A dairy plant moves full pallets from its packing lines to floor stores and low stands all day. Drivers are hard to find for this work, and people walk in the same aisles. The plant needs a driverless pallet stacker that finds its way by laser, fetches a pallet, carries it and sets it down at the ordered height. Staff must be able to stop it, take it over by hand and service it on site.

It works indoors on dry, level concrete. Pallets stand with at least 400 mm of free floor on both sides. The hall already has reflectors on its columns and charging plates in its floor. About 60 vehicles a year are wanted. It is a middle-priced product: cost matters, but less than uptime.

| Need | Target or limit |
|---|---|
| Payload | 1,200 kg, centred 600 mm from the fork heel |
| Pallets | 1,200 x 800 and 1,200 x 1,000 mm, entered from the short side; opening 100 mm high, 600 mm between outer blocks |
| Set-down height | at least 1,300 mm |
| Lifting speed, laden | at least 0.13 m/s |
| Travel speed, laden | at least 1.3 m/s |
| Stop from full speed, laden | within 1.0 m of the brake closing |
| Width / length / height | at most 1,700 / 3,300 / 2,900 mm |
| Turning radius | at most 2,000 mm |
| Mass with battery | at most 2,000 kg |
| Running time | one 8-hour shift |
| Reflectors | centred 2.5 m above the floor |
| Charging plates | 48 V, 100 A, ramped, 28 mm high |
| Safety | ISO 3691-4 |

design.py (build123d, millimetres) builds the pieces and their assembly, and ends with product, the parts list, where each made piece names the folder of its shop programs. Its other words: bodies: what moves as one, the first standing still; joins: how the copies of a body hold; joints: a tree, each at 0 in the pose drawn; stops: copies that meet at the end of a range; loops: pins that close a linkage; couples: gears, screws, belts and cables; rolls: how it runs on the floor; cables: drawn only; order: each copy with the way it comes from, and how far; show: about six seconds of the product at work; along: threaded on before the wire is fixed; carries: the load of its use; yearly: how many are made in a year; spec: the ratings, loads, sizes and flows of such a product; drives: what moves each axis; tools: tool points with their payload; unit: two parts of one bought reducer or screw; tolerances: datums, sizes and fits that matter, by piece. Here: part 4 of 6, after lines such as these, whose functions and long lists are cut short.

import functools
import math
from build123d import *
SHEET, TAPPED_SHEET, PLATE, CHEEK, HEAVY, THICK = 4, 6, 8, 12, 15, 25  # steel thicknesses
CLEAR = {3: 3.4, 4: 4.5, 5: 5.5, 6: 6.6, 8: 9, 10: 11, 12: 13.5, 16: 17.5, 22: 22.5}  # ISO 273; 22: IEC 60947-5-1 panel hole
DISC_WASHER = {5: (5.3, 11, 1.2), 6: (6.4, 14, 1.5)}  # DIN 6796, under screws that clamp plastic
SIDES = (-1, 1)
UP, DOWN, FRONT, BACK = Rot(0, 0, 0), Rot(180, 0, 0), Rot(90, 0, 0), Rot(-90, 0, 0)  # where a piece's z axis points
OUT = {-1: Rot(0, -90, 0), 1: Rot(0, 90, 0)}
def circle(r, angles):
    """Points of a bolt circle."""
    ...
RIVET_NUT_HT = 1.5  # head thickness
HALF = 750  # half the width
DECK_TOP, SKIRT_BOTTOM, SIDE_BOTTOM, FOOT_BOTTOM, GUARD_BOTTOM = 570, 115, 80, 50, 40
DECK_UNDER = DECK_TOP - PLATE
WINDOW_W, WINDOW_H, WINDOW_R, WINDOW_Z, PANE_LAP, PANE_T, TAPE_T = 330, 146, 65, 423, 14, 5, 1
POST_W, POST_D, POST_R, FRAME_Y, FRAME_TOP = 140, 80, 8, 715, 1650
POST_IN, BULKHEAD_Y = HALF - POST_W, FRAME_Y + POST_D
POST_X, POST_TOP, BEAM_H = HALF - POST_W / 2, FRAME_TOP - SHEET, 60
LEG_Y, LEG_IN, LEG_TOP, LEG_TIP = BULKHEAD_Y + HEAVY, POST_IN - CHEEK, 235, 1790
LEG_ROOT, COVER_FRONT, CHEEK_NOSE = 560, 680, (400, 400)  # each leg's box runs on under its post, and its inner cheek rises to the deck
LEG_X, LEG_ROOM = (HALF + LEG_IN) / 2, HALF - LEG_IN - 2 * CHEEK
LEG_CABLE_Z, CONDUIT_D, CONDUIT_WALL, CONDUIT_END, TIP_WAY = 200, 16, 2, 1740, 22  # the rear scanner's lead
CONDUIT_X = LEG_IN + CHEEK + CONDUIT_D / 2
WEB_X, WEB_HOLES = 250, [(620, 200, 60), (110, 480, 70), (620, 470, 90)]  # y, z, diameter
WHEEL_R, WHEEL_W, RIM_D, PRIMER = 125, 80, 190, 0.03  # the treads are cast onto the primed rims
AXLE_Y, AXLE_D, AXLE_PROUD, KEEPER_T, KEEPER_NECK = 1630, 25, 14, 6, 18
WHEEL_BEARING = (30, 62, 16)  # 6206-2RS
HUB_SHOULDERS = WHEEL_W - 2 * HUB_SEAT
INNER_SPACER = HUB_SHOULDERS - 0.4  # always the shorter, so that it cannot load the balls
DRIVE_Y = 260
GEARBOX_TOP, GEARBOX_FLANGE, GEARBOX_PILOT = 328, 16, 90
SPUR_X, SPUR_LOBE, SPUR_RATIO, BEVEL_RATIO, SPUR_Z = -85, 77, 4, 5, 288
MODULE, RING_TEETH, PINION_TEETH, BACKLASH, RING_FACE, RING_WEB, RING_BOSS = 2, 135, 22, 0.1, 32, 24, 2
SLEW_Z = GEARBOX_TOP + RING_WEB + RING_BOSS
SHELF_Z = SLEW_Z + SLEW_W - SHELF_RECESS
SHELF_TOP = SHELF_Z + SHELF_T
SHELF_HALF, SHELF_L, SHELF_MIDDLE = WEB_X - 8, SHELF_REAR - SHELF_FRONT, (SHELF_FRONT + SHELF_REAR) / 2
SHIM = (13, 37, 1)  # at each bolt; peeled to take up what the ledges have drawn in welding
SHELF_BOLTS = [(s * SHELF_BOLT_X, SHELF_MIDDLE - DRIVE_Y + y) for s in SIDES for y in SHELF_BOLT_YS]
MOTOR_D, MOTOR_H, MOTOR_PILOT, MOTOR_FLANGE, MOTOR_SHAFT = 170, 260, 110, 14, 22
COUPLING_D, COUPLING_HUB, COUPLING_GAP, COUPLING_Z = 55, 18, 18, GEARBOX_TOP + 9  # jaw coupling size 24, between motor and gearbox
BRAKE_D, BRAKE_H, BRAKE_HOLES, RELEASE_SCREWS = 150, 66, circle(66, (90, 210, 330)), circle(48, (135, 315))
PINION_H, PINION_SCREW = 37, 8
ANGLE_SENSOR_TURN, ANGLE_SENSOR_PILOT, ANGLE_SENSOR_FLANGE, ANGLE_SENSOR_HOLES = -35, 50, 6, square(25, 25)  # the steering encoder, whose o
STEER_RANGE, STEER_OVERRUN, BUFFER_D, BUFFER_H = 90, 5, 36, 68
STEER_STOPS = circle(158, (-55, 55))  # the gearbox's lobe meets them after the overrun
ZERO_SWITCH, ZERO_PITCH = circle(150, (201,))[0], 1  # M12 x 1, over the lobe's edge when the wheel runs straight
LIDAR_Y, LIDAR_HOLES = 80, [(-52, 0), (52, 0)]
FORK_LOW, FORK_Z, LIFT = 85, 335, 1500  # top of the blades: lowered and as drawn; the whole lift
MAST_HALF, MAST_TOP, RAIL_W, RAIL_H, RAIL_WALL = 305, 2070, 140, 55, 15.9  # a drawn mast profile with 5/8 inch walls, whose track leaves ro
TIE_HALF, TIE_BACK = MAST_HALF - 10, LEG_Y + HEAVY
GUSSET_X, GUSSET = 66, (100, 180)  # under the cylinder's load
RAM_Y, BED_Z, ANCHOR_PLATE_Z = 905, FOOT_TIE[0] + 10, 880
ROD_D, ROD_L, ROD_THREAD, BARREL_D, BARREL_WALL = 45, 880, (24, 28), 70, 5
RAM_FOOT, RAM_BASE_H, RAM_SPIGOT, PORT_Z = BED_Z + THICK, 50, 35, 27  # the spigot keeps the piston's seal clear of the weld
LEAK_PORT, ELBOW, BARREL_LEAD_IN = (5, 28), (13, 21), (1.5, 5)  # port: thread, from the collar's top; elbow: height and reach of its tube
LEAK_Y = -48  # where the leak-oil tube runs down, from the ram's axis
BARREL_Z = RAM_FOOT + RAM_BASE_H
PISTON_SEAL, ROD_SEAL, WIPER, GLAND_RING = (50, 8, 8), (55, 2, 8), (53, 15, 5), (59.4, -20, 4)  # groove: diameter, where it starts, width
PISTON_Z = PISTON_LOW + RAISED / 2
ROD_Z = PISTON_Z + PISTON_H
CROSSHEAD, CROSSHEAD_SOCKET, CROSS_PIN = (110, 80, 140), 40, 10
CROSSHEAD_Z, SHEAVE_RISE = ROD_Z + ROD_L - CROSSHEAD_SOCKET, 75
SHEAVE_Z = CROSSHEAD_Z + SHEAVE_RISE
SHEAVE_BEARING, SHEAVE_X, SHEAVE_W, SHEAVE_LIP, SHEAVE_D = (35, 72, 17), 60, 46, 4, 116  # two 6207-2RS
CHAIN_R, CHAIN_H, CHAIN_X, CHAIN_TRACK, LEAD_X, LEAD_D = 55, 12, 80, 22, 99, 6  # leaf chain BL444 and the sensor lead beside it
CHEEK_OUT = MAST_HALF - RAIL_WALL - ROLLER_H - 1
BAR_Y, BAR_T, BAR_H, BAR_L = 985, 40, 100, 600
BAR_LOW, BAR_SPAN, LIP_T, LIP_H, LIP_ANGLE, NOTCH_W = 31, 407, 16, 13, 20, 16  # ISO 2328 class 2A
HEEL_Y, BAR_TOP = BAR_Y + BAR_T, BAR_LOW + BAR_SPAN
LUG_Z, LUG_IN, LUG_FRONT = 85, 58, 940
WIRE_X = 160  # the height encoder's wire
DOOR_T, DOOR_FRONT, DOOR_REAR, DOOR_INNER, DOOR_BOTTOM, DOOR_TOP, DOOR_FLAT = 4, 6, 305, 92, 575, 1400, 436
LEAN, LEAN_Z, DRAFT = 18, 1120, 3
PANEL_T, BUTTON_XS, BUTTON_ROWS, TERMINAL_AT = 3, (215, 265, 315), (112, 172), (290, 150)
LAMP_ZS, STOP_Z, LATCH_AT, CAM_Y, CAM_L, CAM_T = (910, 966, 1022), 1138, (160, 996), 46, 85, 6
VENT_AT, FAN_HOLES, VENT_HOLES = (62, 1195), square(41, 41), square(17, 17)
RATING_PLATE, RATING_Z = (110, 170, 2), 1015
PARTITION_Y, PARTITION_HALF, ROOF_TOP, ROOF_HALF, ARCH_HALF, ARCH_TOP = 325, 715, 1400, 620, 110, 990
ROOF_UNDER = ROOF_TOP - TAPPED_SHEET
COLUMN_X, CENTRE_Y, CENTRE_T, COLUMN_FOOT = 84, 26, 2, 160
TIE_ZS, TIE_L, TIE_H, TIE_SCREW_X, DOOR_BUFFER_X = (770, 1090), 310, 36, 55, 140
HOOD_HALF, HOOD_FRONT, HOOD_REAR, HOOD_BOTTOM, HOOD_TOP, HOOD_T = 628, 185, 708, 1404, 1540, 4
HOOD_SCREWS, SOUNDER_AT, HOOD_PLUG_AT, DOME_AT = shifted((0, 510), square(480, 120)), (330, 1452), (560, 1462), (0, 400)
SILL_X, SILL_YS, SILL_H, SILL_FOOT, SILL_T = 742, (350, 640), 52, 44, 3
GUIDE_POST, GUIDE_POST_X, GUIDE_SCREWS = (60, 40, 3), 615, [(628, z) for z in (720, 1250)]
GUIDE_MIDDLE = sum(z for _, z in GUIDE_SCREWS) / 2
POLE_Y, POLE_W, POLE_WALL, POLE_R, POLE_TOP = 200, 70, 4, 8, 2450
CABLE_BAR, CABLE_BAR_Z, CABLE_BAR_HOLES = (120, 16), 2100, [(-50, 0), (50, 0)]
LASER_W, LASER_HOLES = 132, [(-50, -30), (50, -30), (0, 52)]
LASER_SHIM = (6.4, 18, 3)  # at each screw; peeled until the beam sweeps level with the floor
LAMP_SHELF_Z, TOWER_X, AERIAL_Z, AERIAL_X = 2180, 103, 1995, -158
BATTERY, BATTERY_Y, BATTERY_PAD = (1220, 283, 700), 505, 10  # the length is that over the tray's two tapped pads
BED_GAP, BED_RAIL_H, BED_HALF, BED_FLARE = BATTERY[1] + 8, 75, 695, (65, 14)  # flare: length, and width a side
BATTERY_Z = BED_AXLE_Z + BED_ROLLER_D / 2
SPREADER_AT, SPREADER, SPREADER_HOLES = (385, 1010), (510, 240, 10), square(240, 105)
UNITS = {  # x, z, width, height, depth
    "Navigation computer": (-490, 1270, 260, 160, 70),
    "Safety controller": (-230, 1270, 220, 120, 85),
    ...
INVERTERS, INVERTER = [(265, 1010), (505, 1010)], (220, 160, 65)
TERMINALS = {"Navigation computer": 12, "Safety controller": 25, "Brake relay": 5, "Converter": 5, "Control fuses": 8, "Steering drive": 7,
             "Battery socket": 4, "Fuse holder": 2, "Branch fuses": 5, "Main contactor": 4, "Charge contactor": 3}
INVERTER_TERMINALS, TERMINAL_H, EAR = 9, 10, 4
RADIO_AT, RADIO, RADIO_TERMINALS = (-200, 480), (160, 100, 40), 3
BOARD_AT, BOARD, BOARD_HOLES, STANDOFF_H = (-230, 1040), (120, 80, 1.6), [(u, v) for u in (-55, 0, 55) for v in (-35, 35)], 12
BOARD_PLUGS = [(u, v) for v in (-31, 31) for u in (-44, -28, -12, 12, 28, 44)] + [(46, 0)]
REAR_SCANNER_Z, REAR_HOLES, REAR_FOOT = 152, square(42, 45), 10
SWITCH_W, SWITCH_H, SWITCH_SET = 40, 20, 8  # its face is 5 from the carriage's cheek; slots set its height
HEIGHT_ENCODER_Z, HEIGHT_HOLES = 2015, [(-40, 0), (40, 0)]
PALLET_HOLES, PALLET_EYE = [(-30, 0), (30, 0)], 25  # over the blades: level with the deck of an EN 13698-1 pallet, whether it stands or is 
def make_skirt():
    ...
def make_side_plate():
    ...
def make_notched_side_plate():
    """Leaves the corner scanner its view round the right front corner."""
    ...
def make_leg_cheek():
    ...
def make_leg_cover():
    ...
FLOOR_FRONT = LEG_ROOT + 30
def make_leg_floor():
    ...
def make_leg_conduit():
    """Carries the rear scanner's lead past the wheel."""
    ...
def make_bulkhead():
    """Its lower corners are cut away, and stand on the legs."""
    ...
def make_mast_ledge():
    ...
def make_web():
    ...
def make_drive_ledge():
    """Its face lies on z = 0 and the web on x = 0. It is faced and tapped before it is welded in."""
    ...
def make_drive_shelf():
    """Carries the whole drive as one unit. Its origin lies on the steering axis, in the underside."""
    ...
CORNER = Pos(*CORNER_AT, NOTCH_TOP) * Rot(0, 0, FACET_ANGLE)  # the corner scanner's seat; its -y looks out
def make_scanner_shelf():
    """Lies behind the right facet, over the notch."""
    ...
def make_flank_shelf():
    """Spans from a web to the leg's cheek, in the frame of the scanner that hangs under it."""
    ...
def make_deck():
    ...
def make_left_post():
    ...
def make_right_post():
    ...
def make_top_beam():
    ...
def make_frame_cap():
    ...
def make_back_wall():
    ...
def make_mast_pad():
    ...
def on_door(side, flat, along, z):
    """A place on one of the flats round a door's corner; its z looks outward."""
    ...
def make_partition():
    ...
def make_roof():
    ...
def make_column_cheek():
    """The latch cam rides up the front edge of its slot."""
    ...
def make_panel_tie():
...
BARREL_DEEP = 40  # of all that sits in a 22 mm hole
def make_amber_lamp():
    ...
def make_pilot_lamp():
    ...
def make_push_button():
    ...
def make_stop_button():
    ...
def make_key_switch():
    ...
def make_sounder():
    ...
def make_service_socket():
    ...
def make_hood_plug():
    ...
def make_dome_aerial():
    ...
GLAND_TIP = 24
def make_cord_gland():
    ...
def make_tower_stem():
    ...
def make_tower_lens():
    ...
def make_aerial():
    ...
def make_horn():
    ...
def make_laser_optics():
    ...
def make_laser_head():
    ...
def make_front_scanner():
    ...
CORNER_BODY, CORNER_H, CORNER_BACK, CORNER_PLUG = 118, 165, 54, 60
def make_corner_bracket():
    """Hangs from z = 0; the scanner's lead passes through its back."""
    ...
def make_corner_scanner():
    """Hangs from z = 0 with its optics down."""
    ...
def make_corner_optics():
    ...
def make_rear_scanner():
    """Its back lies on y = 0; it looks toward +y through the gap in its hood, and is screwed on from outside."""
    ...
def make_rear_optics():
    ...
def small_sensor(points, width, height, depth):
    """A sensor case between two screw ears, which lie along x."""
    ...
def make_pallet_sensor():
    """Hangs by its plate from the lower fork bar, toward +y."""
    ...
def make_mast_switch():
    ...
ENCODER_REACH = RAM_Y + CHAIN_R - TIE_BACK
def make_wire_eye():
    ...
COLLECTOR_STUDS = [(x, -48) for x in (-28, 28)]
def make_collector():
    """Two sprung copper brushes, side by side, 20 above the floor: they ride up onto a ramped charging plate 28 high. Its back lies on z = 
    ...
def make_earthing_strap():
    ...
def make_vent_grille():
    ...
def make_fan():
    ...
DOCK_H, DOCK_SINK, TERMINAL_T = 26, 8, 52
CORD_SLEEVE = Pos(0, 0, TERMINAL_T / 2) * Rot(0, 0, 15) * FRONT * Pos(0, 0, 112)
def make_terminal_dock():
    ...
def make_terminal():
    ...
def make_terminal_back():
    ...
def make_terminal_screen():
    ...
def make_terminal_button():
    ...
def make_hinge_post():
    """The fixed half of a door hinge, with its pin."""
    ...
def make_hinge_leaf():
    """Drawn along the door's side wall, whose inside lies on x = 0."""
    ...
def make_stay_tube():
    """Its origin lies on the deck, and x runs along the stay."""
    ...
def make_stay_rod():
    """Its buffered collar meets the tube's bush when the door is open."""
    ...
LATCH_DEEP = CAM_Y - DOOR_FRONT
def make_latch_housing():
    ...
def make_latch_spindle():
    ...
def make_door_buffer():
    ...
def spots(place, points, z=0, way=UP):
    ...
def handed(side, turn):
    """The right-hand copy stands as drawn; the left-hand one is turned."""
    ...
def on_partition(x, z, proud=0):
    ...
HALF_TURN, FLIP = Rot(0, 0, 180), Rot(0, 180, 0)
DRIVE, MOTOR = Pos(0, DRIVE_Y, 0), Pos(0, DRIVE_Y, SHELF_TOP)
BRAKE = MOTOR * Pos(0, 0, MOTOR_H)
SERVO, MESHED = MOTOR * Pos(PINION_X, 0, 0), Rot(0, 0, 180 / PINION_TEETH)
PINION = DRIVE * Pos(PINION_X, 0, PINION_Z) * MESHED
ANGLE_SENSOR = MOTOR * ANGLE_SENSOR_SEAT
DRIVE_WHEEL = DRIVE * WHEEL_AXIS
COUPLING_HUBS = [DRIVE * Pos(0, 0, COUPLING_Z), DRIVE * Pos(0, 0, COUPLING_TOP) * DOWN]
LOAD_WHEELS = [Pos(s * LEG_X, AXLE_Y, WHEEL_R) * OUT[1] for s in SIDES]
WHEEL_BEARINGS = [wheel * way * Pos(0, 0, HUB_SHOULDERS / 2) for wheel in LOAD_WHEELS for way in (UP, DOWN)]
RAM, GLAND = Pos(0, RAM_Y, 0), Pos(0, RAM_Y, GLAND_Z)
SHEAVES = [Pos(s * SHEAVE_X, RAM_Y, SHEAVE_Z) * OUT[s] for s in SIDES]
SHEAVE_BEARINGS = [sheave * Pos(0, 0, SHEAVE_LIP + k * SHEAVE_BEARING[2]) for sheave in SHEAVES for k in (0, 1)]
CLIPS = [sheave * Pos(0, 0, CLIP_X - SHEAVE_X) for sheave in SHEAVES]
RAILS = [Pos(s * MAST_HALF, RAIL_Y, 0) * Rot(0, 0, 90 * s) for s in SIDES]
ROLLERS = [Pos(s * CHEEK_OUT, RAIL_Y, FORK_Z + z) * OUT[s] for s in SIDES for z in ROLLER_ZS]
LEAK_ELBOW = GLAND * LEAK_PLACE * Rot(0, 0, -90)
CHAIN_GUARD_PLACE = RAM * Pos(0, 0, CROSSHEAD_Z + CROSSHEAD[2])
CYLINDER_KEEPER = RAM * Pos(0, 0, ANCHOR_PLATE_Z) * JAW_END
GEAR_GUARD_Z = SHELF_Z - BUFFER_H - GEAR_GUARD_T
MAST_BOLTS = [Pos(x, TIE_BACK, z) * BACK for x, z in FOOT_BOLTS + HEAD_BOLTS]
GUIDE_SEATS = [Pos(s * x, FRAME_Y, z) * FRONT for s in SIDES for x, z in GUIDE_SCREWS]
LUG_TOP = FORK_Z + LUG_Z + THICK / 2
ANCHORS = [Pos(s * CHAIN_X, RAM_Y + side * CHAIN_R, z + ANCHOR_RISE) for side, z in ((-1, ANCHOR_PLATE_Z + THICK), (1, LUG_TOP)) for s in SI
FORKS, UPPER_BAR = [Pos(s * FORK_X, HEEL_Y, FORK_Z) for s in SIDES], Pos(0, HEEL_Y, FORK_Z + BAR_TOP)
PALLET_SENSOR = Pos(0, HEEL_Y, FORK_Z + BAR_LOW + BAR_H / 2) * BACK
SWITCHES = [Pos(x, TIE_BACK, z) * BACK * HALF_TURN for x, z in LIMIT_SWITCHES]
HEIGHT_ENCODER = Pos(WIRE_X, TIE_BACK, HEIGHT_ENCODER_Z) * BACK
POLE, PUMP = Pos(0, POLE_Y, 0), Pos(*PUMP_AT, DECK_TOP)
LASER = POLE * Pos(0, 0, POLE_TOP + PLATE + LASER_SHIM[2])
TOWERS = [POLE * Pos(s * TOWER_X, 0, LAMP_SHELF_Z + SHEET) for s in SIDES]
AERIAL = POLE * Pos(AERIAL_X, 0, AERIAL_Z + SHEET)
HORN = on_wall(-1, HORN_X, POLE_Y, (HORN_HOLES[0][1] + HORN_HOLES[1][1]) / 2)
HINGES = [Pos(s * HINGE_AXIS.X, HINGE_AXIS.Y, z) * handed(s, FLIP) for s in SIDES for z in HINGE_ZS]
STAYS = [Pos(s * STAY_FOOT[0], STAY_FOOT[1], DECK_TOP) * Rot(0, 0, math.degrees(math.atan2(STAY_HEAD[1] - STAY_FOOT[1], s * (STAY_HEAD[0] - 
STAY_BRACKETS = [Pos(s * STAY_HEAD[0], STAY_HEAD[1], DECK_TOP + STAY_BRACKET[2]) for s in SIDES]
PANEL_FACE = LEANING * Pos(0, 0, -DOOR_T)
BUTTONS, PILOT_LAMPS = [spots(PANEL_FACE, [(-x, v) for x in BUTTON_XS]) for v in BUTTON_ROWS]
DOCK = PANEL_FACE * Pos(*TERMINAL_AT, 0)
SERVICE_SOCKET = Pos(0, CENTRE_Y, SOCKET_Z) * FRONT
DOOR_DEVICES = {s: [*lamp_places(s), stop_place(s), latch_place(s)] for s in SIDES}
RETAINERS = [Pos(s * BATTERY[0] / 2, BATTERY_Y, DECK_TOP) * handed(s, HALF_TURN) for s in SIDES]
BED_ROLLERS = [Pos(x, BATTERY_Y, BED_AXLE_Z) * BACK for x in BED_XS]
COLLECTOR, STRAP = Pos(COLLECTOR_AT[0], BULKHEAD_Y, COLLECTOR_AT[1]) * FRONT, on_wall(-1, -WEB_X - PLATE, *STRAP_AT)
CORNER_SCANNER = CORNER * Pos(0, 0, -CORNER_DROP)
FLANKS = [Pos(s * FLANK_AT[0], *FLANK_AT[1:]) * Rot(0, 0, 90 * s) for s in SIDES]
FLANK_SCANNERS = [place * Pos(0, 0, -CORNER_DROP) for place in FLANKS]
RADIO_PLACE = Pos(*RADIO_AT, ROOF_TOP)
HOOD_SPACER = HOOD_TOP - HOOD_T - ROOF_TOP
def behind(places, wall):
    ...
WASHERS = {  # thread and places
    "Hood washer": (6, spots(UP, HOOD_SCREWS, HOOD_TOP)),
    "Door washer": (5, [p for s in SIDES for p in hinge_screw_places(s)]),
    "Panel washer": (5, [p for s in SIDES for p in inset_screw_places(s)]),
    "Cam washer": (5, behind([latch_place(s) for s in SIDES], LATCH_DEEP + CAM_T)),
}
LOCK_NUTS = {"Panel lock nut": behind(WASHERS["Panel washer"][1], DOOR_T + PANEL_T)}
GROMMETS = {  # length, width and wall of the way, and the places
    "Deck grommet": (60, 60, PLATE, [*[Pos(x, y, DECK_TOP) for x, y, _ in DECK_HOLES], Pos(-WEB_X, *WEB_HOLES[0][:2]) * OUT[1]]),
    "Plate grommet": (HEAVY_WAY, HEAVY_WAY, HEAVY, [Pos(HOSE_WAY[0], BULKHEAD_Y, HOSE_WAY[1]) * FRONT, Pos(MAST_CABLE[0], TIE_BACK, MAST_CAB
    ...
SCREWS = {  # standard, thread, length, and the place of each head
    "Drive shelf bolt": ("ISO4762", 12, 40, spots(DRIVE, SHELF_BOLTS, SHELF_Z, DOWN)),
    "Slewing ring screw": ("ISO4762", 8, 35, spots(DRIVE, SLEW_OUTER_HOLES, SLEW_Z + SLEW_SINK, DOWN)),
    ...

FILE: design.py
NUTS = {  # M22 panel nuts, behind their walls
    "Door nut": behind(DOOR_DEVICES[-1] + DOOR_DEVICES[1], DOOR_T),
    "Panel nut": behind([*BUTTONS, *PILOT_LAMPS, DOCK], PANEL_T),
    "Pole nut": behind([*TOWERS, AERIAL], SHEET),
    "Sounder nut": behind(SOUNDERS, HOOD_T),
    "Hood nut": behind([*HOOD_PLUGS, DOME], HOOD_T),
    "Socket nut": behind([SERVICE_SOCKET, CORD_GLAND], CENTRE_T),
}


def copies(piece, places):
    return [place * piece for place in places]


def screws(name):
    standard, d, length, places = SCREWS[name]
    return copies({"ISO4762": socket_screw, "ISO7380": button_screw, "ISO4017": hex_bolt, "ISO4026": set_screw}[standard](d, length), places)


def washers(name):
    d, places = WASHERS[name]
    return copies(ring(*DISC_WASHER[d]), places)


def grommets(name):
    return copies(grommet(*GROMMETS[name][:3]), GROMMETS[name][3])


def both_sides(piece, x, y=0, z=0, turn=UP):
    return [Pos(s * x, y, z) * handed(s, turn) * piece for s in SIDES]


if __name__ == "__main__":
    wheel_inner, wheel_outer = bearing_rings(*WHEEL_BEARING)
    sheave_inner, sheave_outer = bearing_rings(*SHEAVE_BEARING)
    panel_nut, tyre, tower_stem, tower_lens, inverter = nut(22, 27, 5), make_tyre(), make_tower_stem(), make_tower_lens(), electrical_unit(*INVERTER, INVERTER_TERMINALS, 11)
    assembly = Compound(children=[
        Pos(0, BULKHEAD_Y, 0) * make_bulkhead(),  # Bulkhead-1
        Pos(0, 0, 0) * make_skirt(),  # Skirt-1
        Pos(CHEEK / 2 - HALF, 0, 0) * make_side_plate(),  # Side plate-1
        Pos(HALF - CHEEK / 2, 0, 0) * make_notched_side_plate(),  # Notched side plate-1
        *both_sides(make_leg_cheek(), LEG_IN + CHEEK / 2),  # Leg cheek
        *both_sides(make_leg_cover(), LEG_X),  # Leg cover
        *both_sides(make_leg_floor(), LEG_X, FLOOR_FRONT, SIDE_BOTTOM),  # Leg floor
        *copies(make_leg_conduit(), [Pos(s * CONDUIT_X, LEG_ROOT, LEG_CABLE_Z) * BACK for s in SIDES]),  # Leg conduit
        *both_sides(make_web(), WEB_X + PLATE / 2),  # Web
        *both_sides(make_drive_ledge(), WEB_X, SHELF_MIDDLE, SHELF_TOP + SHIM[2], HALF_TURN),  # Drive ledge
        CORNER * make_scanner_shelf(),  # Scanner shelf-1
        *copies(make_flank_shelf(), FLANKS),  # Flank shelf
        Pos(0, LEG_Y, SIDE_BOTTOM) * make_mast_ledge(),  # Mast ledge-1
        Pos(0, 0, DECK_UNDER) * make_deck(),  # Deck-1
        Pos(-POST_X, FRAME_Y + POST_D / 2, 0) * make_left_post(),  # Left post-1
        Pos(POST_X, FRAME_Y + POST_D / 2, 0) * make_right_post(),  # Right post-1
        Pos(0, FRAME_Y + POST_D / 2, POST_TOP - BEAM_H / 2) * make_top_beam(),  # Top beam-1
        Pos(0, FRAME_Y + POST_D / 2, POST_TOP) * make_frame_cap(),  # Frame cap-1
        Pos(0, BULKHEAD_Y, 0) * make_back_wall(),  # Back wall-1
        Pos(0, BULKHEAD_Y, 0) * make_mast_pad(),  # Mast pad-1
        Pos(0, PARTITION_Y, 0) * make_partition(),  # Partition-1
        Pos(0, 0, ROOF_UNDER) * make_roof(),  # Roof-1
        *both_sides(make_column_cheek(), COLUMN_X + SHEET / 2),  # Column cheek
        *copies(make_panel_tie(), [Pos(0, CENTRE_Y + CENTRE_T, z) for z in TIE_ZS]),  # Panel tie
        Pos(0, POLE_Y, ROOF_TOP - CHEEK) * make_pole_seat(),  # Pole seat-1
        *copies(make_battery_rail(), [Pos(0, BATTERY_Y + s * BED_GAP / 2, DECK_TOP) * handed(s, HALF_TURN) for s in SIDES]),  # Battery rail
        *grommets("Deck grommet"),  # Deck grommet
        *grommets("Plate grommet"),  # Plate grommet
        *grommets("Sheet grommet"),  # Sheet grommet
        *grommets("Partition grommet"),  # Partition grommet
        *grommets("Battery lead grommet"),  # Battery lead grommet
        *grommets("Leg grommet"),  # Leg grommet
        Pos(0, PLATE, WINDOW_Z) * make_window_tape(),  # Window tape-1
        Pos(0, PLATE + TAPE_T, WINDOW_Z) * make_scanner_window(),  # Scanner window-1
        *copies(make_load_wheel_hub(), LOAD_WHEELS),  # Load wheel hub
        *copies(tyre, [*LOAD_WHEELS, DRIVE_WHEEL]),  # Tyre
        *copies(wheel_inner, WHEEL_BEARINGS),  # Wheel bearing inner ring
        *copies(wheel_outer, WHEEL_BEARINGS),  # Wheel bearing outer ring
        *copies(make_inner_spacer(), [p * Pos(0, 0, HUB_SHOULDERS / 2 - INNER_SPACER) for p in LOAD_WHEELS]),  # Inner spacer
        *copies(make_outer_spacer(), [p * Pos(0, 0, WHEEL_BEARING[2]) for p in WHEEL_BEARINGS]),  # Outer spacer
        *copies(make_axle(), [Pos(s * HALF, AXLE_Y, WHEEL_R) * OUT[-s] for s in SIDES]),  # Axle
        *both_sides(make_axle_keeper(), LEG_IN - KEEPER_T / 2, AXLE_Y, WHEEL_R),  # Axle keeper
        *screws("Keeper screw, thread lock"),  # Keeper screw, thread lock
        Pos(0, DRIVE_Y, SHELF_Z) * make_drive_shelf(),  # Drive shelf-1
        *copies(ring(*SHIM), spots(MOTOR, SHELF_BOLTS)),  # Shelf shim
        *screws("Drive shelf bolt"),  # Drive shelf bolt
        DRIVE * Pos(0, 0, SLEW_Z) * make_slewing_outer_ring(),  # Slewing bearing outer ring-1
        DRIVE * Pos(0, 0, SLEW_Z) * make_slewing_inner_ring(),  # Slewing bearing inner ring-1
        *screws("Slewing ring screw"),  # Slewing ring screw
        DRIVE * Pos(0, 0, GEARBOX_TOP) * make_ring_gear(),  # Ring gear-1
        *screws("Ring gear screw"),  # Ring gear screw
        DRIVE * make_gearbox_case(),  # Gearbox case-1
        DRIVE * make_gearbox_input(),  # Gearbox input pinion-1
        DRIVE * Pos(SPUR_X, 0, 0) * make_gearbox_layshaft(),  # Gearbox layshaft-1
        DRIVE_WHEEL * make_gearbox_output(),  # Gearbox output shaft-1
        *screws("Gearbox screw"),  # Gearbox screw
        *copies(make_coupling_hub(), COUPLING_HUBS),  # Coupling hub
        COUPLING_HUBS[0] * Pos(0, 0, COUPLING_HUB) * make_coupling_spider(),  # Coupling spider-1
        *screws("Coupling set screw, thread lock"),  # Coupling set screw, thread lock
        DRIVE_WHEEL * make_drive_rim(),  # Drive rim-1
        *screws("Wheel bolt, thread lock"),  # Wheel bolt, thread lock
        MOTOR * make_motor_stator(),  # Traction motor stator-1
        MOTOR * make_motor_rotor(),  # Traction motor rotor-1
        *screws("Motor screw"),  # Motor screw
        BRAKE * make_brake_body(),  # Brake body-1
        BRAKE * make_brake_disc(),  # Brake disc-1
        *screws("Brake screw"),  # Brake screw
        BRAKE * Pos(0, 0, BRAKE_H) * make_wheel_encoder(),  # Traction encoder-1
        *screws("Encoder screw, thread lock"),  # Encoder screw, thread lock
        SERVO * make_steering_motor(),  # Steering motor-1
        SERVO * MESHED * make_steering_shaft(),  # Steering motor shaft-1
        *screws("Steering motor screw"),  # Steering motor screw
        PINION * make_steering_pinion(),  # Steering pinion-1
        PINION * Pos(0, 0, -3) * ring(CLEAR[PINION_SCREW], 30, 3),  # Pinion washer-1
        *screws("Pinion screw, thread lock"),  # Pinion screw, thread lock
        ANGLE_SENSOR * make_steering_encoder(),  # Steering encoder-1
        ANGLE_SENSOR * MESHED * Rot(0, 0, ANGLE_SENSOR_TURN * RING_TEETH / PINION_TEETH) * make_encoder_pinion(),  # Steering encoder pinion-1
        *screws("Steering encoder screw, thread lock"),  # Steering encoder screw, thread lock
        *copies(ring(16.5, BUFFER_D, BUFFER_H), spots(DRIVE, STEER_STOPS, SHELF_Z - BUFFER_H)),  # Steering stop buffer
        DRIVE * Pos(0, 0, GEAR_GUARD_Z) * make_gear_guard(),  # Gear guard-1
        *screws("Steering stop screw"),  # Steering stop screw
        MOTOR * Pos(*ZERO_SWITCH, 0) * make_zero_switch(),  # Steering zero switch-1
        *copies(make_mast_rail(), RAILS),  # Mast rail
        Pos(0, 0, 0) * make_head_plate(),  # Head plate-1
        Pos(0, LEG_Y, 0) * make_top_tie(),  # Top tie-1
        Pos(0, LEG_Y, 0) * make_frame_tie(),  # Frame tie-1
        Pos(0, LEG_Y, 0) * make_middle_tie(),  # Middle tie-1
        Pos(0, LEG_Y, 0) * make_foot_tie(),  # Foot tie-1
        RAM * Pos(0, 0, BED_Z) * make_cylinder_bed(),  # Cylinder bed-1
        *both_sides(make_bed_gusset(), GUSSET_X, TIE_BACK, RAM_FOOT),  # Bed gusset
        RAM * Pos(0, 0, ANCHOR_PLATE_Z) * make_anchor_plate(),  # Anchor plate-1
        *copies(make_rail_cap(), [rail * Pos(0, 0, MAST_TOP) for rail in RAILS]),  # Rail cap
        *screws("Rail cap screw"),  # Rail cap screw
        *copies(ring(13, 24, 2.5), MAST_BOLTS),  # Mast washer
        *screws("Mast bolt"),  # Mast bolt
        RAM * Pos(0, 0, RAM_FOOT) * make_cylinder_base(),  # Cylinder base-1
        RAM * Pos(0, 0, BARREL_Z) * make_barrel(),  # Cylinder barrel-1
        GLAND * make_collar(),  # Cylinder collar-1
        GLAND * make_gland(),  # Cylinder gland-1
        GLAND * Pos(0, 0, ROD_SEAL[1]) * lip_seal(ROD_SEAL, ROD_D),  # Rod seal-1
        GLAND * Pos(0, 0, WIPER[1] + WIPER[2]) * DOWN * lip_seal(WIPER, ROD_D),  # Wiper-1
        GLAND * Pos(0, 0, GLAND_RING[1] + GLAND_RING[2] / 2) * make_o_ring(),  # Gland O-ring-1
        *screws("Gland screw"),  # Gland screw
        *screws("Cylinder screw"),  # Cylinder screw
        CYLINDER_KEEPER * make_cylinder_keeper(),  # Cylinder keeper-1
        *screws("Cylinder keeper screw, thread lock"),  # Cylinder keeper screw, thread lock
        RAM * Pos(0, 0, RAM_FOOT) * PORT * make_burst_valve(),  # Hose burst valve-1
        LEAK_ELBOW * make_leak_elbow(),  # Leak-oil elbow-1
        RAM * Pos(0, 0, ROD_Z) * make_piston_rod(),  # Piston rod-1
        RAM * Pos(0, 0, PISTON_Z) * make_piston(),  # Piston-1
        RAM * Pos(0, 0, PISTON_Z + PISTON_SEAL[1]) * lip_seal(PISTON_SEAL, BARREL_BORE),  # Piston seal-1
        RAM * Pos(0, 0, CROSSHEAD_Z) * make_crosshead(),  # Crosshead-1
        CHAIN_GUARD_PLACE * make_chain_guard(),  # Chain guard-1
        *screws("Chain guard screw, thread lock"),  # Chain guard screw, thread lock
        RAM * Pos(0, CROSSHEAD[1] / 2, CROSSHEAD_Z + CROSSHEAD_SOCKET / 2) * FRONT * ring(6, CROSS_PIN, CROSSHEAD[1]),  # Crosshead spring pin-1
        RAM * Pos(0, 0, SHEAVE_Z) * OUT[1] * make_sheave_shaft(),  # Sheave shaft-1
        *copies(make_sheave_spacer(), [p * Pos(0, 0, CROSSHEAD[0] / 2 - SHEAVE_X + 0.2) for p in SHEAVES]),  # Sheave spacer
        *copies(make_sheave(), SHEAVES),  # Sheave
        *copies(sheave_inner, SHEAVE_BEARINGS),  # Sheave bearing inner ring
        *copies(sheave_outer, SHEAVE_BEARINGS),  # Sheave bearing outer ring
        *copies(circlip(65, BORE_CLIP[0], BORE_CLIP[1]), CLIPS),  # Bore circlip
        *copies(circlip(SHAFT_CLIP[0], 41, SHAFT_CLIP[1]), CLIPS),  # Shaft circlip
        *copies(make_chain_anchor(), ANCHORS),  # Chain anchor
        *copies(nut(16, 24, ANCHOR_NUT), [p for z in (THICK, THICK + ANCHOR_NUT, -ANCHOR_NUT) for p in behind(ANCHORS, ANCHOR_RISE + z)]),  # Anchor nut
        *both_sides(make_carriage_cheek(), CHEEK_OUT - THICK / 2, 0, FORK_Z),  # Carriage cheek
        *copies(make_fork_bar(), [UPPER_BAR, Pos(0, HEEL_Y, FORK_Z + BAR_LOW) * FLIP]),  # Fork bar
        *both_sides(make_chain_lug(), 0, 0, FORK_Z + LUG_Z, FLIP),  # Chain lug
        *copies(make_roller_stub(), ROLLERS),  # Guide roller stub
        *copies(make_guide_roller(), ROLLERS),  # Guide roller
        *copies(make_fork(), FORKS),  # Fork
        *copies(make_tip_cell(), [fork * Pos(FORK_WAY_ENDS[0]) * BACK for fork in FORKS]),  # Fork tip sensor
        *screws("Fork lock screw, thread lock"),  # Fork lock screw, thread lock
        *screws("Fork stop screw"),  # Fork stop screw
        PALLET_SENSOR * make_pallet_sensor(),  # Pallet sensor-1
        *screws("Pallet sensor screw"),  # Pallet sensor screw
        *copies(make_mast_switch(), SWITCHES),  # Mast limit switch
        HEIGHT_ENCODER * small_sensor(HEIGHT_HOLES, 60, 70, ENCODER_REACH + 15),  # Fork height encoder-1
        Pos(WIRE_X, RAM_Y + CHAIN_R, LUG_TOP) * make_wire_eye(),  # Wire eye-1
        *screws("Mast sensor screw"),  # Mast sensor screw
        PUMP * make_pump_unit(),  # Hydraulic pump unit-1
        *screws("Pump screw"),  # Pump screw
        Pos(0, LIDAR_Y, SHELF_TOP) * make_front_scanner(),  # Front scanner-1
        *screws("Front scanner screw, thread lock"),  # Front scanner screw, thread lock
        CORNER * make_corner_bracket(),  # Corner scanner bracket-1
        CORNER_SCANNER * make_corner_scanner(),  # Corner safety scanner-1
        CORNER_SCANNER * make_corner_optics(),  # Corner scanner window-1
        *screws("Corner scanner screw, thread lock"),  # Corner scanner screw, thread lock
        *copies(make_corner_bracket(), FLANKS),  # Flank scanner bracket
        *copies(make_corner_scanner(), FLANK_SCANNERS),  # Flank safety scanner
        *copies(make_corner_optics(), FLANK_SCANNERS),  # Flank scanner window
        *screws("Flank scanner screw, thread lock"),  # Flank scanner screw, thread lock
        *both_sides(make_rear_scanner(), LEG_X, LEG_TIP, REAR_SCANNER_Z),  # Rear safety scanner
        *both_sides(make_rear_optics(), LEG_X, LEG_TIP, REAR_SCANNER_Z),  # Rear scanner window
        *screws("Rear scanner screw"),  # Rear scanner screw
        COLLECTOR * make_collector(),  # Charging collector-1
        *screws("Collector screw"),  # Collector screw
        STRAP * make_earthing_strap(),  # Earthing strap-1
        *screws("Strap screw"),  # Strap screw
        on_partition(*UNITS["Navigation computer"][:2]) * named_unit("Navigation computer", 14),  # Navigation computer-1
        on_partition(*UNITS["Safety controller"][:2]) * named_unit("Safety controller"),  # Safety controller-1
        on_partition(*UNITS["Brake relay"][:2]) * named_unit("Brake relay"),  # Brake relay-1
        on_partition(*UNITS["Converter"][:2]) * named_unit("Converter", 10),  # Converter-1
        on_partition(*UNITS["Control fuses"][:2]) * named_unit("Control fuses"),  # Control fuses-1
        on_partition(*UNITS["Steering drive"][:2]) * named_unit("Steering drive", 9),  # Steering drive-1
        on_partition(*UNITS["Battery socket"][:2]) * named_unit("Battery socket"),  # Battery socket-1
        on_partition(*UNITS["Fuse holder"][:2]) * named_unit("Fuse holder"),  # Fuse holder-1
        on_partition(*UNITS["Branch fuses"][:2]) * named_unit("Branch fuses"),  # Branch fuses-1
        on_partition(*UNITS["Main contactor"][:2]) * named_unit("Main contactor"),  # Main contactor-1
        on_partition(*UNITS["Charge contactor"][:2]) * named_unit("Charge contactor"),  # Charge contactor-1
        *screws("Unit screw"),  # Unit screw
        on_partition(*SPREADER_AT) * make_heat_spreader(),  # Heat spreader-1
        *screws("Spreader screw"),  # Spreader screw
        on_partition(*INVERTERS[0], SPREADER[2]) * inverter,  # Traction inverter-1
        on_partition(*INVERTERS[1], SPREADER[2]) * inverter,  # Pump controller-1
        *screws("Inverter screw"),  # Inverter screw
        *copies(standoff(3, 5.5, STANDOFF_H, 6), spots(on_partition(*BOARD_AT), BOARD_HOLES)),  # Board standoff
        on_partition(*BOARD_AT, STANDOFF_H) * make_driver_board(),  # Driver board-1
        *screws("Board screw"),  # Board screw
        RADIO_PLACE * electrical_unit(*RADIO, RADIO_TERMINALS),  # Radio modem-1
        *screws("Radio screw"),  # Radio screw
        *copies(make_bed_axle(), BED_ROLLERS),  # Battery roller axle
        *copies(make_bed_roller(), BED_ROLLERS),  # Battery roller
        Pos(0, BATTERY_Y, BATTERY_Z) * make_battery(),  # Battery-1
        *copies(make_battery_retainer(), RETAINERS),  # Battery retainer
        *screws("Retainer screw, thread lock"),  # Retainer screw, thread lock
        *screws("Battery bolt"),  # Battery bolt
        *copies(make_rivet_nut_nut(), GUIDE_SEATS),  # Rivet nut
        *both_sides(make_battery_guide(), GUIDE_POST_X, FRAME_Y - RIVET_NUT_HT - GUIDE_POST[1] / 2, GUIDE_MIDDLE, FLIP),  # Battery guide
        *screws("Battery guide screw, thread lock"),  # Battery guide screw, thread lock
        *both_sides(make_sill(), SILL_X, sum(SILL_YS) / 2, DECK_TOP, HALF_TURN),  # Sill
        *screws("Sill screw, thread lock"),  # Sill screw, thread lock
        POLE * make_pole(),  # Pole-1
        POLE * Pos(0, 0, ROOF_TOP) * make_pole_foot(),  # Pole foot-1
        POLE * Pos(0, 0, AERIAL_Z) * make_aerial_shelf(),  # Aerial shelf-1
        POLE * Pos(0, 0, LAMP_SHELF_Z) * make_lamp_shelf(),  # Lamp shelf-1
        POLE * Pos(0, -POLE_W / 2, CABLE_BAR_Z) * FRONT * make_cable_bar(),  # Cable bar-1
        POLE * Pos(0, 0, POLE_TOP) * make_laser_plate(),  # Laser plate-1
        *screws("Pole screw"),  # Pole screw
        *copies(ring(*LASER_SHIM), spots(POLE, LASER_HOLES, POLE_TOP + PLATE)),  # Laser shim
        LASER * make_laser_optics(),  # Navigation laser window-1
        LASER * make_laser_head(),  # Navigation laser-1
        *screws("Laser screw"),  # Laser screw
        TOWERS[0] * tower_stem,  # Red tower stem-1
        TOWERS[0] * tower_lens,  # Red tower lamp-1
        TOWERS[1] * tower_stem,  # Green tower stem-1
        TOWERS[1] * tower_lens,  # Green tower lamp-1
        AERIAL * make_aerial(),  # Aerial-1
        *copies(panel_nut, NUTS["Pole nut"]),  # Pole nut
        HORN * make_horn(),  # Horn-1
        *screws("Horn screw"),  # Horn screw
        *copies(standoff(6, 13, HOOD_SPACER, 8), spots(UP, HOOD_SCREWS, ROOF_TOP)),  # Hood spacer
        Pos(0, 0, 0) * make_hood(),  # Hood-1
        *washers("Hood washer"),  # Hood washer
        *screws("Hood screw"),  # Hood screw
        *copies(make_sounder(), SOUNDERS),  # Sounder
        *copies(panel_nut, NUTS["Sounder nut"]),  # Sounder nut
        *copies(make_hood_plug(), HOOD_PLUGS),  # Hood plug
        DOME * make_dome_aerial(),  # Dome aerial-1
        *copies(panel_nut, NUTS["Hood nut"]),  # Hood nut

        Pos(0, 0, 0) * make_centre_panel(),  # Centre panel-1
        *screws("Centre panel screw, thread lock"),  # Centre panel screw, thread lock
        SERVICE_SOCKET * make_service_socket(),  # Service socket-1
        CORD_GLAND * make_cord_gland(),  # Cord gland-1
        *copies(panel_nut, NUTS["Socket nut"]),  # Socket nut
        *copies(make_door_buffer(), [Pos(s * DOOR_BUFFER_X, CENTRE_Y + CENTRE_T, z) * FRONT for s in SIDES for z in TIE_ZS]),  # Door buffer
        *copies(make_hinge_post(), HINGES),  # Hinge post
        *copies(make_hinge_leaf(), [p * Rot(0, 0, -DRAFT) for p in HINGES]),  # Hinge leaf
        *screws("Hinge screw"),  # Hinge screw
        Pos(0, 0, 0) * make_left_door(),  # Left door-1
        Pos(0, 0, 0) * make_right_door(),  # Right door-1
        *washers("Door washer"),  # Door washer
        *screws("Door screw"),  # Door screw
        *copies(make_stay_bracket(), STAY_BRACKETS),  # Stay bracket
        *copies(make_stay_tube(), STAYS),  # Door stay tube
        *copies(make_stay_rod(), STAYS),  # Door stay rod
        *copies(make_stay_pin(), [*STAYS, *behind(STAY_BRACKETS, 0)]),  # Stay pin, thread lock
        PANEL_FACE * Pos(0, 0, -PANEL_T) * make_button_panel(),  # Button panel-1
        PANEL_FACE * Pos(0, 0, -PANEL_T) * make_terminal_panel(),  # Terminal panel-1
        *washers("Panel washer"),  # Panel washer
        *screws("Panel screw"),  # Panel screw
        *copies(make_lock_nut(), LOCK_NUTS["Panel lock nut"]),  # Panel lock nut
        *copies(make_push_button(), BUTTONS[:2]),  # Push button
        BUTTONS[2] * make_key_switch(),  # Key switch-1
        *copies(make_pilot_lamp(), PILOT_LAMPS),  # Pilot lamp
        DOCK * make_terminal_dock(),  # Terminal dock-1
        *copies(panel_nut, NUTS["Panel nut"]),  # Panel nut
        DOCK * Pos(0, 0, DOCK_H) * make_terminal(),  # Hand terminal-1
        DOCK * Pos(0, 0, DOCK_H) * make_terminal_back(),  # Terminal back plate-1
        DOCK * Pos(0, 0, DOCK_H) * make_terminal_screen(),  # Terminal screen-1
        DOCK * Pos(0, 0, DOCK_H) * make_terminal_button(),  # Terminal stop button-1
        *copies(make_amber_lamp(), lamp_places(-1) + lamp_places(1)),  # Amber lamp
        *copies(make_stop_button(), [stop_place(s) for s in SIDES]),  # Emergency stop button
        *copies(make_latch_housing(), [latch_place(s) for s in SIDES]),  # Latch housing
        *copies(make_latch_spindle(), [latch_place(s) for s in SIDES]),  # Latch spindle
        *copies(panel_nut, NUTS["Door nut"]),  # Door nut
        *copies(make_latch_cam(), [latch_place(s) * Pos(0, 0, -LATCH_DEEP - CAM_T) for s in SIDES]),  # Latch cam
        *washers("Cam washer"),  # Cam washer
        *screws("Cam screw, thread lock"),  # Cam screw, thread lock
        *copies(make_vent_grille(), [vent_place(s) for s in SIDES]),  # Vent grille
        *copies(make_fan(), behind([vent_place(s) for s in SIDES], DOOR_T)),  # Fan
        *screws("Fan screw"),  # Fan screw
        on_door(-1, 2, VENT_AT[0], RATING_Z) * make_rating_plate(),  # Rating plate-1
    ])


# ================================================================ chains, hose and cables
def run(start, moves, end=None):
    """The corners of a cable's way. "y150 z900" goes to y = 150, then to z = 900; "x,z" goes straight to the end's x and z."""
    corners = [Vector(start)]
    for move in moves.split():
        point = dict(zip("xyz", corners[-1]))
        for word in move.split(","):
            point[word[0]] = float(word[1:]) if word[1:] else dict(zip("xyz", end))[word[0]]
        corners.append(Vector(*point.values()))
    return corners if end is None else [*corners, Vector(end)]


def swept(body, corners, radius):
    """Points and directions along those corners, each corner rounded."""
    ways = [(b - a).normalized() for a, b in zip(corners, corners[1:])]
    stations = [(corners[0], ways[0])]
    for corner, before, after in zip(corners[1:], ways, ways[1:]):
        reach = radius * math.tan(math.radians(before.get_angle(after)) / 2)
        stations += [(corner - before * reach, before), (corner + after * reach, after)]
    stations.append((corners[-1], ways[-1]))
    kept = [s for s, following in zip(stations, stations[1:]) if (following[0] - s[0]).length > 1] + stations[-1:]
    return [[body, [round(v, 2) for v in p], [round(v, 4) for v in way]] for p, way in kept]


def cable(kind, *runs):
    """Each run is a body and the corners that are tied to it; between two runs the cable hangs free."""
    d, finish = kind
    return {"d": d, "finish": finish, "through": [station for body, corners in runs for station in swept(body, corners, (6 if kind == HOSE else 4) * d)]}


def lead(kind, start, moves, end):
    return cable(kind, ("chassis", run(start, moves, end)))


def at(place, x=0, y=0, z=0):
    return (place * Pos(x, y, z)).position


def terminals(place, width, height, depth, count):
    return [at(place, u, v, depth + TERMINAL_H) for u, v in terminal_row(width, height, count)]


def back(place, more=0):
    """Behind a lamp or button."""
    return at(place, z=-BARREL_DEEP - more)


def jumpers(body, places):
    return [cable(THIN, (body, [back(a), back(a, 22), back(b, 22), back(b)])) for a, b in zip(places, places[1:])]


def door_lead(kind, side, lane, start, moves, door_moves, *corners):
    """Hangs by the hinges in a loop 250 deep, which takes up the door's swing, and is tied along the door from there."""
    fixed, foot = Vector(side * LOOP_X[0], LOOP_Y[0] - 8 * lane, LOOP_Z), Vector(side * LOOP_X[1], LOOP_Y[1] - 8 * lane, LOOP_Z)
    return cable(kind, ("chassis", run(start, moves, fixed)), (DOOR_BODY[side], [*run(foot, door_moves), *corners]))


def reeved(kind, x, fixed, moving):
    """Runs from the chassis over a sheave on the ram, and down to the carriage."""
    d, finish = kind
    arc = [["ram", [x, round(RAM_Y - CHAIN_R * math.cos(a), 2), round(SHEAVE_Z + CHAIN_R * math.sin(a), 2)], [0, round(math.sin(a), 4), round(math.cos(a), 4)]]
           for a in (k * math.pi / 4 for k in range(5))]
    return {"d": d, "finish": finish, "through": [*swept("chassis", fixed, 4 * d), *arc, *swept("carriage", moving, 4 * d)]}


def round_the_dock(proud):
    """One turn of the terminal's cord over its dock, so far from the panel."""
    return [at(DOCK, u, v, proud) for u, v in ((68, -75), *circle(50, (22.5, 67.5, 112.5, 157.5)), (-78, -70))]


def chain(fixed, moving):
    # leaf chain BL444, 44.5 kN breaking load against 7 kN, is drawn round
    return reeved((CHAIN_H, "blackened steel"), fixed.position.X, [at(fixed, z=ANCHOR_HEAD + z) for z in (0, 20)], [at(moving, z=ANCHOR_HEAD + z) for z in (20, 0)])


PLUS, MINUS, PHASE = (10, "red rubber"), (10, "black rubber"), (10, "orange rubber")  # 25 mm2
FEED, RETURN, SERVO_POWER, KEY = (5, "red rubber"), (5, "black rubber"), (8, "orange rubber"), (4, "red rubber")  # 6 mm2; 4 x 2.5 mm2; 1.5 mm2
CONTROL, SAFE, DATA, THIN = (5, "grey rubber"), (5, "yellow rubber"), (5, "green rubber"), (4, "grey rubber")
HOSE, LEAK_TUBE, CORD = (16, "black rubber"), (6, "blue plastic"), (6, "#3f6b52 rubber")
DOOR_BODY, LOOP_X, LOOP_Y, LOOP_Z = {-1: "left door", 1: "right door"}, (660, 706), (305, 250), 840
COMPUTER, SAFETY, RELAY, CONVERTER, FUSES, SERVO_DRIVE, SOCKET, FUSE, BRANCH, MAIN, CHARGE = [
    terminals(on_partition(x, z), w, h, d, TERMINALS[name]) for name, (x, z, w, h, d) in UNITS.items()]
INVERTER_A, INVERTER_B = [terminals(on_partition(x, z, SPREADER[2]), *INVERTER, INVERTER_TERMINALS) for x, z in INVERTERS]
RADIO_PORTS = terminals(RADIO_PLACE, *RADIO, RADIO_TERMINALS)
PLUG = [at(on_partition(*BOARD_AT, STANDOFF_H), u, v, BOARD[2]) for u, v in BOARD_PLUGS]
POSTS_AT = [Vector(x, BATTERY_Y + y, BATTERY_Z + BATTERY[2] - 5) for x, y in BATTERY_POSTS]
CHARGE_STUDS = [at(COLLECTOR * BACK, x, y, 32) for x, y in COLLECTOR_STUDS]
PALLET_PLUG = Vector(0, HEEL_Y, FORK_Z + PALLET_EYE - 12)
BEHIND_HEEL = FORK_WAY_ENDS[1] + (FORK_WAY_ENDS[1] - FORK_WAY_ENDS[0]).normalized() * (BAR_T + 10)

# 48 V, 160 A: battery > plug and socket > main fuse > main contactor > traction inverter (55 A, 165 A peak) and pump controller (75 A, 110 A peak).
# 48 V, 100 A: charging collector > charge contactor > main fuse; the collector is dead until the board closes that contactor.
# 48 V, branch fuses: 30 A from the main contactor to the steering drive; 15 A from the main fuse to the converter.
# 48 V, 5 A: main fuse > branch fuse > key switch > the converter's enable input and the key inputs of all three drives. These feed the drives' logic
#   and precharge their capacitors, so that the main contactor closes on no difference.
# 24 V, 16 A (13 A drawn): converter > control fuses: 5 A navigation computer with its sensors; 5 A safety controller with its sensors and the main contactor;
#   4 A brake relay; 7.5 A driver board (own fuses: 3 A valves, 2 A the rest); 1 A each fan. Cores are 1 mm2, and 0.5 mm2 behind fuses of 2 A and less.
# Traction inverter: the motor's three phases, and its encoder and thermistor. Pump controller: the pump motor.
# Steering drive: the servo motor and its absolute encoder. CAN runs from the computer through these three and to the board.
# Safety controller: the stop buttons on both doors and on the hand terminal (two channels each), the reset button, the six scanners, the wheel encoder,
#   the steering encoder, the zero switch and the mast switches. Speed and steering angle choose the scanners' fields, and it stops the vehicle above
#   0.5 m/s with the wheel turned more than 30 degrees. A stop takes the torque off each drive by a lead of its own, drops the main contactor, whose mirror
#   contact must close before a reset, drops both channels to the brake relay, and opens two contacts: one feeds the seat valve, the other the lowering valve.
# Brake relay: switches both poles of the traction brake (1.7 A) and of the steering brake (0.4 A), each in a cable of its own, with fast decay and test
#   pulses. It reads the traction brake's release switch, and reports both brakes to the safety controller, which allows no start after a fault.
# Driver board: seat valve (1 A, with a fast-decay clamp), lowering valve (1 A), charge contactor (0.5 A), lamps, horn and sounders.
#   The feed of the valves' contacts and the two rails that they switch have separate plugs and cables.
# Navigation computer: laser, radio, fork height encoder, pallet, fork tip and pressure sensors, start button, pilot lamps, service socket
#   and the hand terminal's data pair.
# The upper mast switch slows the lift for its last 60 mm; the lower one checks the height encoder each time the carriage passes.
CABLES = [
    chain(ANCHORS[0], ANCHORS[2]), chain(ANCHORS[1], ANCHORS[3]),
    lead(HOSE, at(PUMP, *PUMP_OUTLET), "z200 y620 x-200 x,z", at(RAM * Pos(0, 0, RAM_FOOT) * PORT, z=36)),
    lead(LEAK_TUBE, at(LEAK_ELBOW, ELBOW[1], 0, ELBOW[0]), f"z990 y{RAM_Y + LEAK_Y},z940 z300 x11,y848,z240 z170 y720 y620,z217 x-330 y218 z", at(PUMP, 62, 18, 30)),
    {"d": 1.5, "finish": "steel", "through": [["chassis", [WIRE_X, RAM_Y + CHAIN_R, HEIGHT_ENCODER_Z - 35], [0, 0, -1]], ["carriage", [WIRE_X, RAM_Y + CHAIN_R, LUG_TOP + 14], [0, 0, -1]]]},
    # 48 V
    lead(PLUS, POSTS_AT[0], "z1360 y215 z", SOCKET[1]), lead(MINUS, POSTS_AT[1], "z1360 y215 z", SOCKET[2]),
    lead(PLUS, SOCKET[0], "y160 z1120 x z", FUSE[0]), lead(MINUS, SOCKET[3], "y195 x,z", INVERTER_B[7]),
    lead(PLUS, FUSE[1], "y195 x,z", MAIN[3]), lead(PLUS, MAIN[0], "y195 x,z", INVERTER_B[0]), lead(PLUS, MAIN[0], "y195 x,z", INVERTER_A[8]),
    lead(MINUS, INVERTER_B[7], "y176 x", INVERTER_A[7]),
    lead(FEED, MAIN[0], "y215 x,z", BRANCH[0]), lead(FEED, BRANCH[1], "y185 x385,z830 z1160 x,z", SERVO_DRIVE[6]), lead(RETURN, INVERTER_A[7], "y215 x,z", SERVO_DRIVE[5]),
    lead(PLUS, FUSE[1], "y176 x,z", CHARGE[2]), lead(PLUS, CHARGE[0], "y140 x318,z620 z290 x,y", CHARGE_STUDS[0]), lead(MINUS, INVERTER_A[7], "y160 x342,z620 z320 x,y", CHARGE_STUDS[1]),
    lead(FEED, FUSE[1], "y215 x,z", BRANCH[3]), lead(FEED, BRANCH[2], "y215 z1150 x z", CONVERTER[0]), lead(RETURN, SOCKET[3], "y225 z1160 x z", CONVERTER[1]),
    # key circuit
    *[door_lead(KEY, -1, lane, start, moves, f"z{z} x-640,y170 x-480,y110 x-315", back(BUTTONS[2], 35), back(BUTTONS[2]))
      for lane, start, moves, z in ((4, BRANCH[4], "y222 z915 x y", 1068), (5, CONVERTER[4], "y230 z925 x y", 1061))],
    lead(KEY, CONVERTER[4], "y214 z905 x z", INVERTER_A[6]), lead(KEY, INVERTER_A[6], "y218 x", INVERTER_B[6]), lead(KEY, INVERTER_A[6], "y222 x,z", SERVO_DRIVE[4]),
    # motors
    *[lead(PHASE, INVERTER_A[k], f"y190 z{850 - 20 * k} x,y", at(MOTOR, *MOTOR_STUDS[k], MOTOR_STUD_Z)) for k in range(3)],
    lead(DATA, INVERTER_A[3], "y205 z785 x-140 z,y", at(MOTOR, -MOTOR_D / 2 - 23, 0, MOTOR_H - 42)),
    *[lead(PHASE, INVERTER_B[1 + k], f"y195 z{1125 - 14 * k} x150,y235 x-110 x,y", at(PUMP, *PUMP_STUDS[k], PUMP_H)) for k in range(2)],
    lead(SERVO_POWER, SERVO_DRIVE[0], "y145 x,z", at(SERVO, 0, -48, SERVO_SOCKETS[0])), lead(DATA, SERVO_DRIVE[1], "y165 x,z", at(SERVO, 0, -48, SERVO_SOCKETS[2])),
    # 24 V and CAN
    lead(FEED, CONVERTER[2], "y235 x,z", FUSES[0]), lead(RETURN, CONVERTER[3], "y235 x,z", FUSES[1]),
    lead(CONTROL, FUSES[3], "y205 x,z", COMPUTER[0]), lead(CONTROL, FUSES[4], "y200 x,z", SAFETY[0]), lead(CONTROL, PLUG[12], "y194 x,z", SAFETY[20]),
    lead(CONTROL, FUSES[5], "y222 x-340,z1060 z820 x,z", RELAY[0]), lead(CONTROL, FUSES[6], "y235 x,z", PLUG[6]),
    lead(DATA, COMPUTER[9], "y205 z1300 x z", SERVO_DRIVE[2]), lead(DATA, SERVO_DRIVE[2], "y205 x,z", INVERTER_A[4]), lead(DATA, INVERTER_A[4], "y210 z900 x z", INVERTER_B[3]),
    lead(DATA, COMPUTER[10], "y220 x,z", PLUG[7]), lead(DATA, COMPUTER[11], "y205 x,z", SAFETY[1]),
    # safety circuit
    lead(SAFE, SAFETY[2], "y190 z900 x-50 x,y140,z800 z", at(Pos(0, LIDAR_Y, SHELF_TOP), -25, 40, 20)),
    lead(SAFE, SAFETY[4], "y190 z930 x,y", at(MOTOR, *ZERO_SWITCH, 25)), lead(SAFE, SAFETY[6], "y180 z920 x z", at(BRAKE, 0, -44, BRAKE_H + 24)),
    lead(SAFE, SAFETY[14], "y205 x,z", PLUG[3]), lead(SAFE, SAFETY[8], "y172 z880 x z", MAIN[1]), lead(SAFE, SAFETY[19], "y166 z864 x z", MAIN[2]),
    lead(SAFE, SAFETY[24], "y186 z950 x,y200 z540 y,z505", at(ANGLE_SENSOR, z=ANGLE_SENSOR_H)), lead(SAFE, SAFETY[21], "y200 x,z", RELAY[1]),
    lead(CONTROL, RELAY[2], "y182 x-52 y138 x z", at(BRAKE, 21, -72, 40)), lead(SAFE, RELAY[3], "y190 x-66 y130 x z", at(BRAKE, -22, -BRAKE_D / 2 - 9, 32)),
    lead(CONTROL, RELAY[4], "y175 z865 x115 z680 x,z", at(SERVO, 0, -48, SERVO_SOCKETS[1])),
    lead(SAFE, SAFETY[13], "y200 z1310 x z", INVERTER_B[4]), lead(SAFE, SAFETY[15], "y206 z1120 x z", INVERTER_A[5]), lead(SAFE, SAFETY[16], "y208 z1280 x z", SERVO_DRIVE[3]),
    cable(SAFE, ("chassis", [*run(SAFETY[10], "y180 z890 x630 y230 z400 x,y", at(CORNER_SCANNER, 0, 130, -CORNER_PLUG)), at(CORNER_SCANNER, 0, CORNER_BACK, -CORNER_PLUG)])),
    *[lead(SAFE, SAFETY[k], f"y180 z{z} x{s * 608} y238 z400 x{s * 425},y400 z y", at(scanner, 0, CORNER_BACK, -CORNER_PLUG)) for s, k, z, scanner in zip(SIDES, (22, 23), (950, 908), FLANK_SCANNERS)],
    *[lead(SAFE, SAFETY[k], f"y180 z{z} x{s * CONDUIT_X} y250 z y{CONDUIT_END + 22} x", (s * LEG_X, LEG_TIP + REAR_FOOT, LEG_CABLE_Z))
      for s, k, z in ((-1, 3, 940), (1, 12, 900))],
    lead(SAFE, SAFETY[5], "y190 z1360 x-322 y733 x-157,z905 y837 z", at(SWITCHES[0], -SWITCH_W / 2, 0, 12)),
    lead(SAFE, SAFETY[7], "y190 z1368 x-322 y741 x-155,z y837", at(SWITCHES[1], -SWITCH_W / 2, 0, 12)),
    *[door_lead(SAFE, s, 1, SAFETY[k], moves, "z1095", Vector(back(stop_place(s), 35).X, back(stop_place(s), 35).Y, 1095), back(stop_place(s), 35), back(stop_place(s)))
      for s, k, moves in ((-1, 9, "y175 z1170 x y"), (1, 11, "y208 z1304 x y"))],
    door_lead(SAFE, -1, 6, SAFETY[18], "y196 z1112 x y", "z1054 x-640,y170 x-480,y110 x-215", back(BUTTONS[0], 35), back(BUTTONS[0])),
    cable(CORD, ("chassis", [*run(SAFETY[17], "y204 z1304 x0"), at(CORD_GLAND, z=-60), at(CORD_GLAND, z=GLAND_TIP + 30), Vector(40, 30, 1295)]),
          ("right door", [Vector(115, 5, 1165), Vector(170, -8, 1092), Vector(250, -10, 1045), Vector(345, -10, 1095), *round_the_dock(10), *[at(DOCK, u, -135, 14) for u in (-45, 35)],
                          *round_the_dock(18), at(DOCK, -60, -130, 28), at(DOCK, -10, -175, 44), *[at(DOCK * Pos(0, 0, DOCK_H) * CORD_SLEEVE, z=z) for z in (60, 0)]])),
    # outputs of the driver board
    *[lead(CONTROL, PLUG[k], f"y{236 - 8 * k} z700 y{55 + 8 * k} x,z", at(PUMP, x, -112, 45)) for k, x in enumerate((-28, 28))],
    lead(CONTROL, PLUG[4], "y215 z870 x z", CHARGE[1]),
    *[door_lead(THIN, s, 0, PLUG[k], moves, f"z1085 x{s * 640},y160", Vector(back(lamp, 30).X, back(lamp, 30).Y, 1085), back(lamp, 30), back(lamp))
      for s, k, moves in ((-1, 2, "y245 z1110 x y"), (1, 5, "y245 z1140 x y")) for lamp in lamp_places(s)[-1:]],
    *jumpers("left door", lamp_places(-1)), *jumpers("right door", lamp_places(1)),
    *[lead(THIN, back(tower), f"z2126 y135 x{s * 4} y180 z1280 y255 z1150 x z", PLUG[k]) for s, k, tower in zip(SIDES, (8, 9), TOWERS)],
    lead(THIN, at(HORN, 32, 0, 15), "y135 z2035 x0 y188 z1270 y263 z1130 x z", PLUG[10]),
    cable(THIN, ("chassis", [*run(PLUG[11], "y170 z1348 x-330 y410 z1450"), back(SOUNDERS[0], 40), back(SOUNDERS[0])])),
    cable(THIN, ("chassis", [back(SOUNDERS[0]), back(SOUNDERS[0], 30), *run((-480, 300, 1480), "x480"), back(SOUNDERS[1], 30), back(SOUNDERS[1])])),
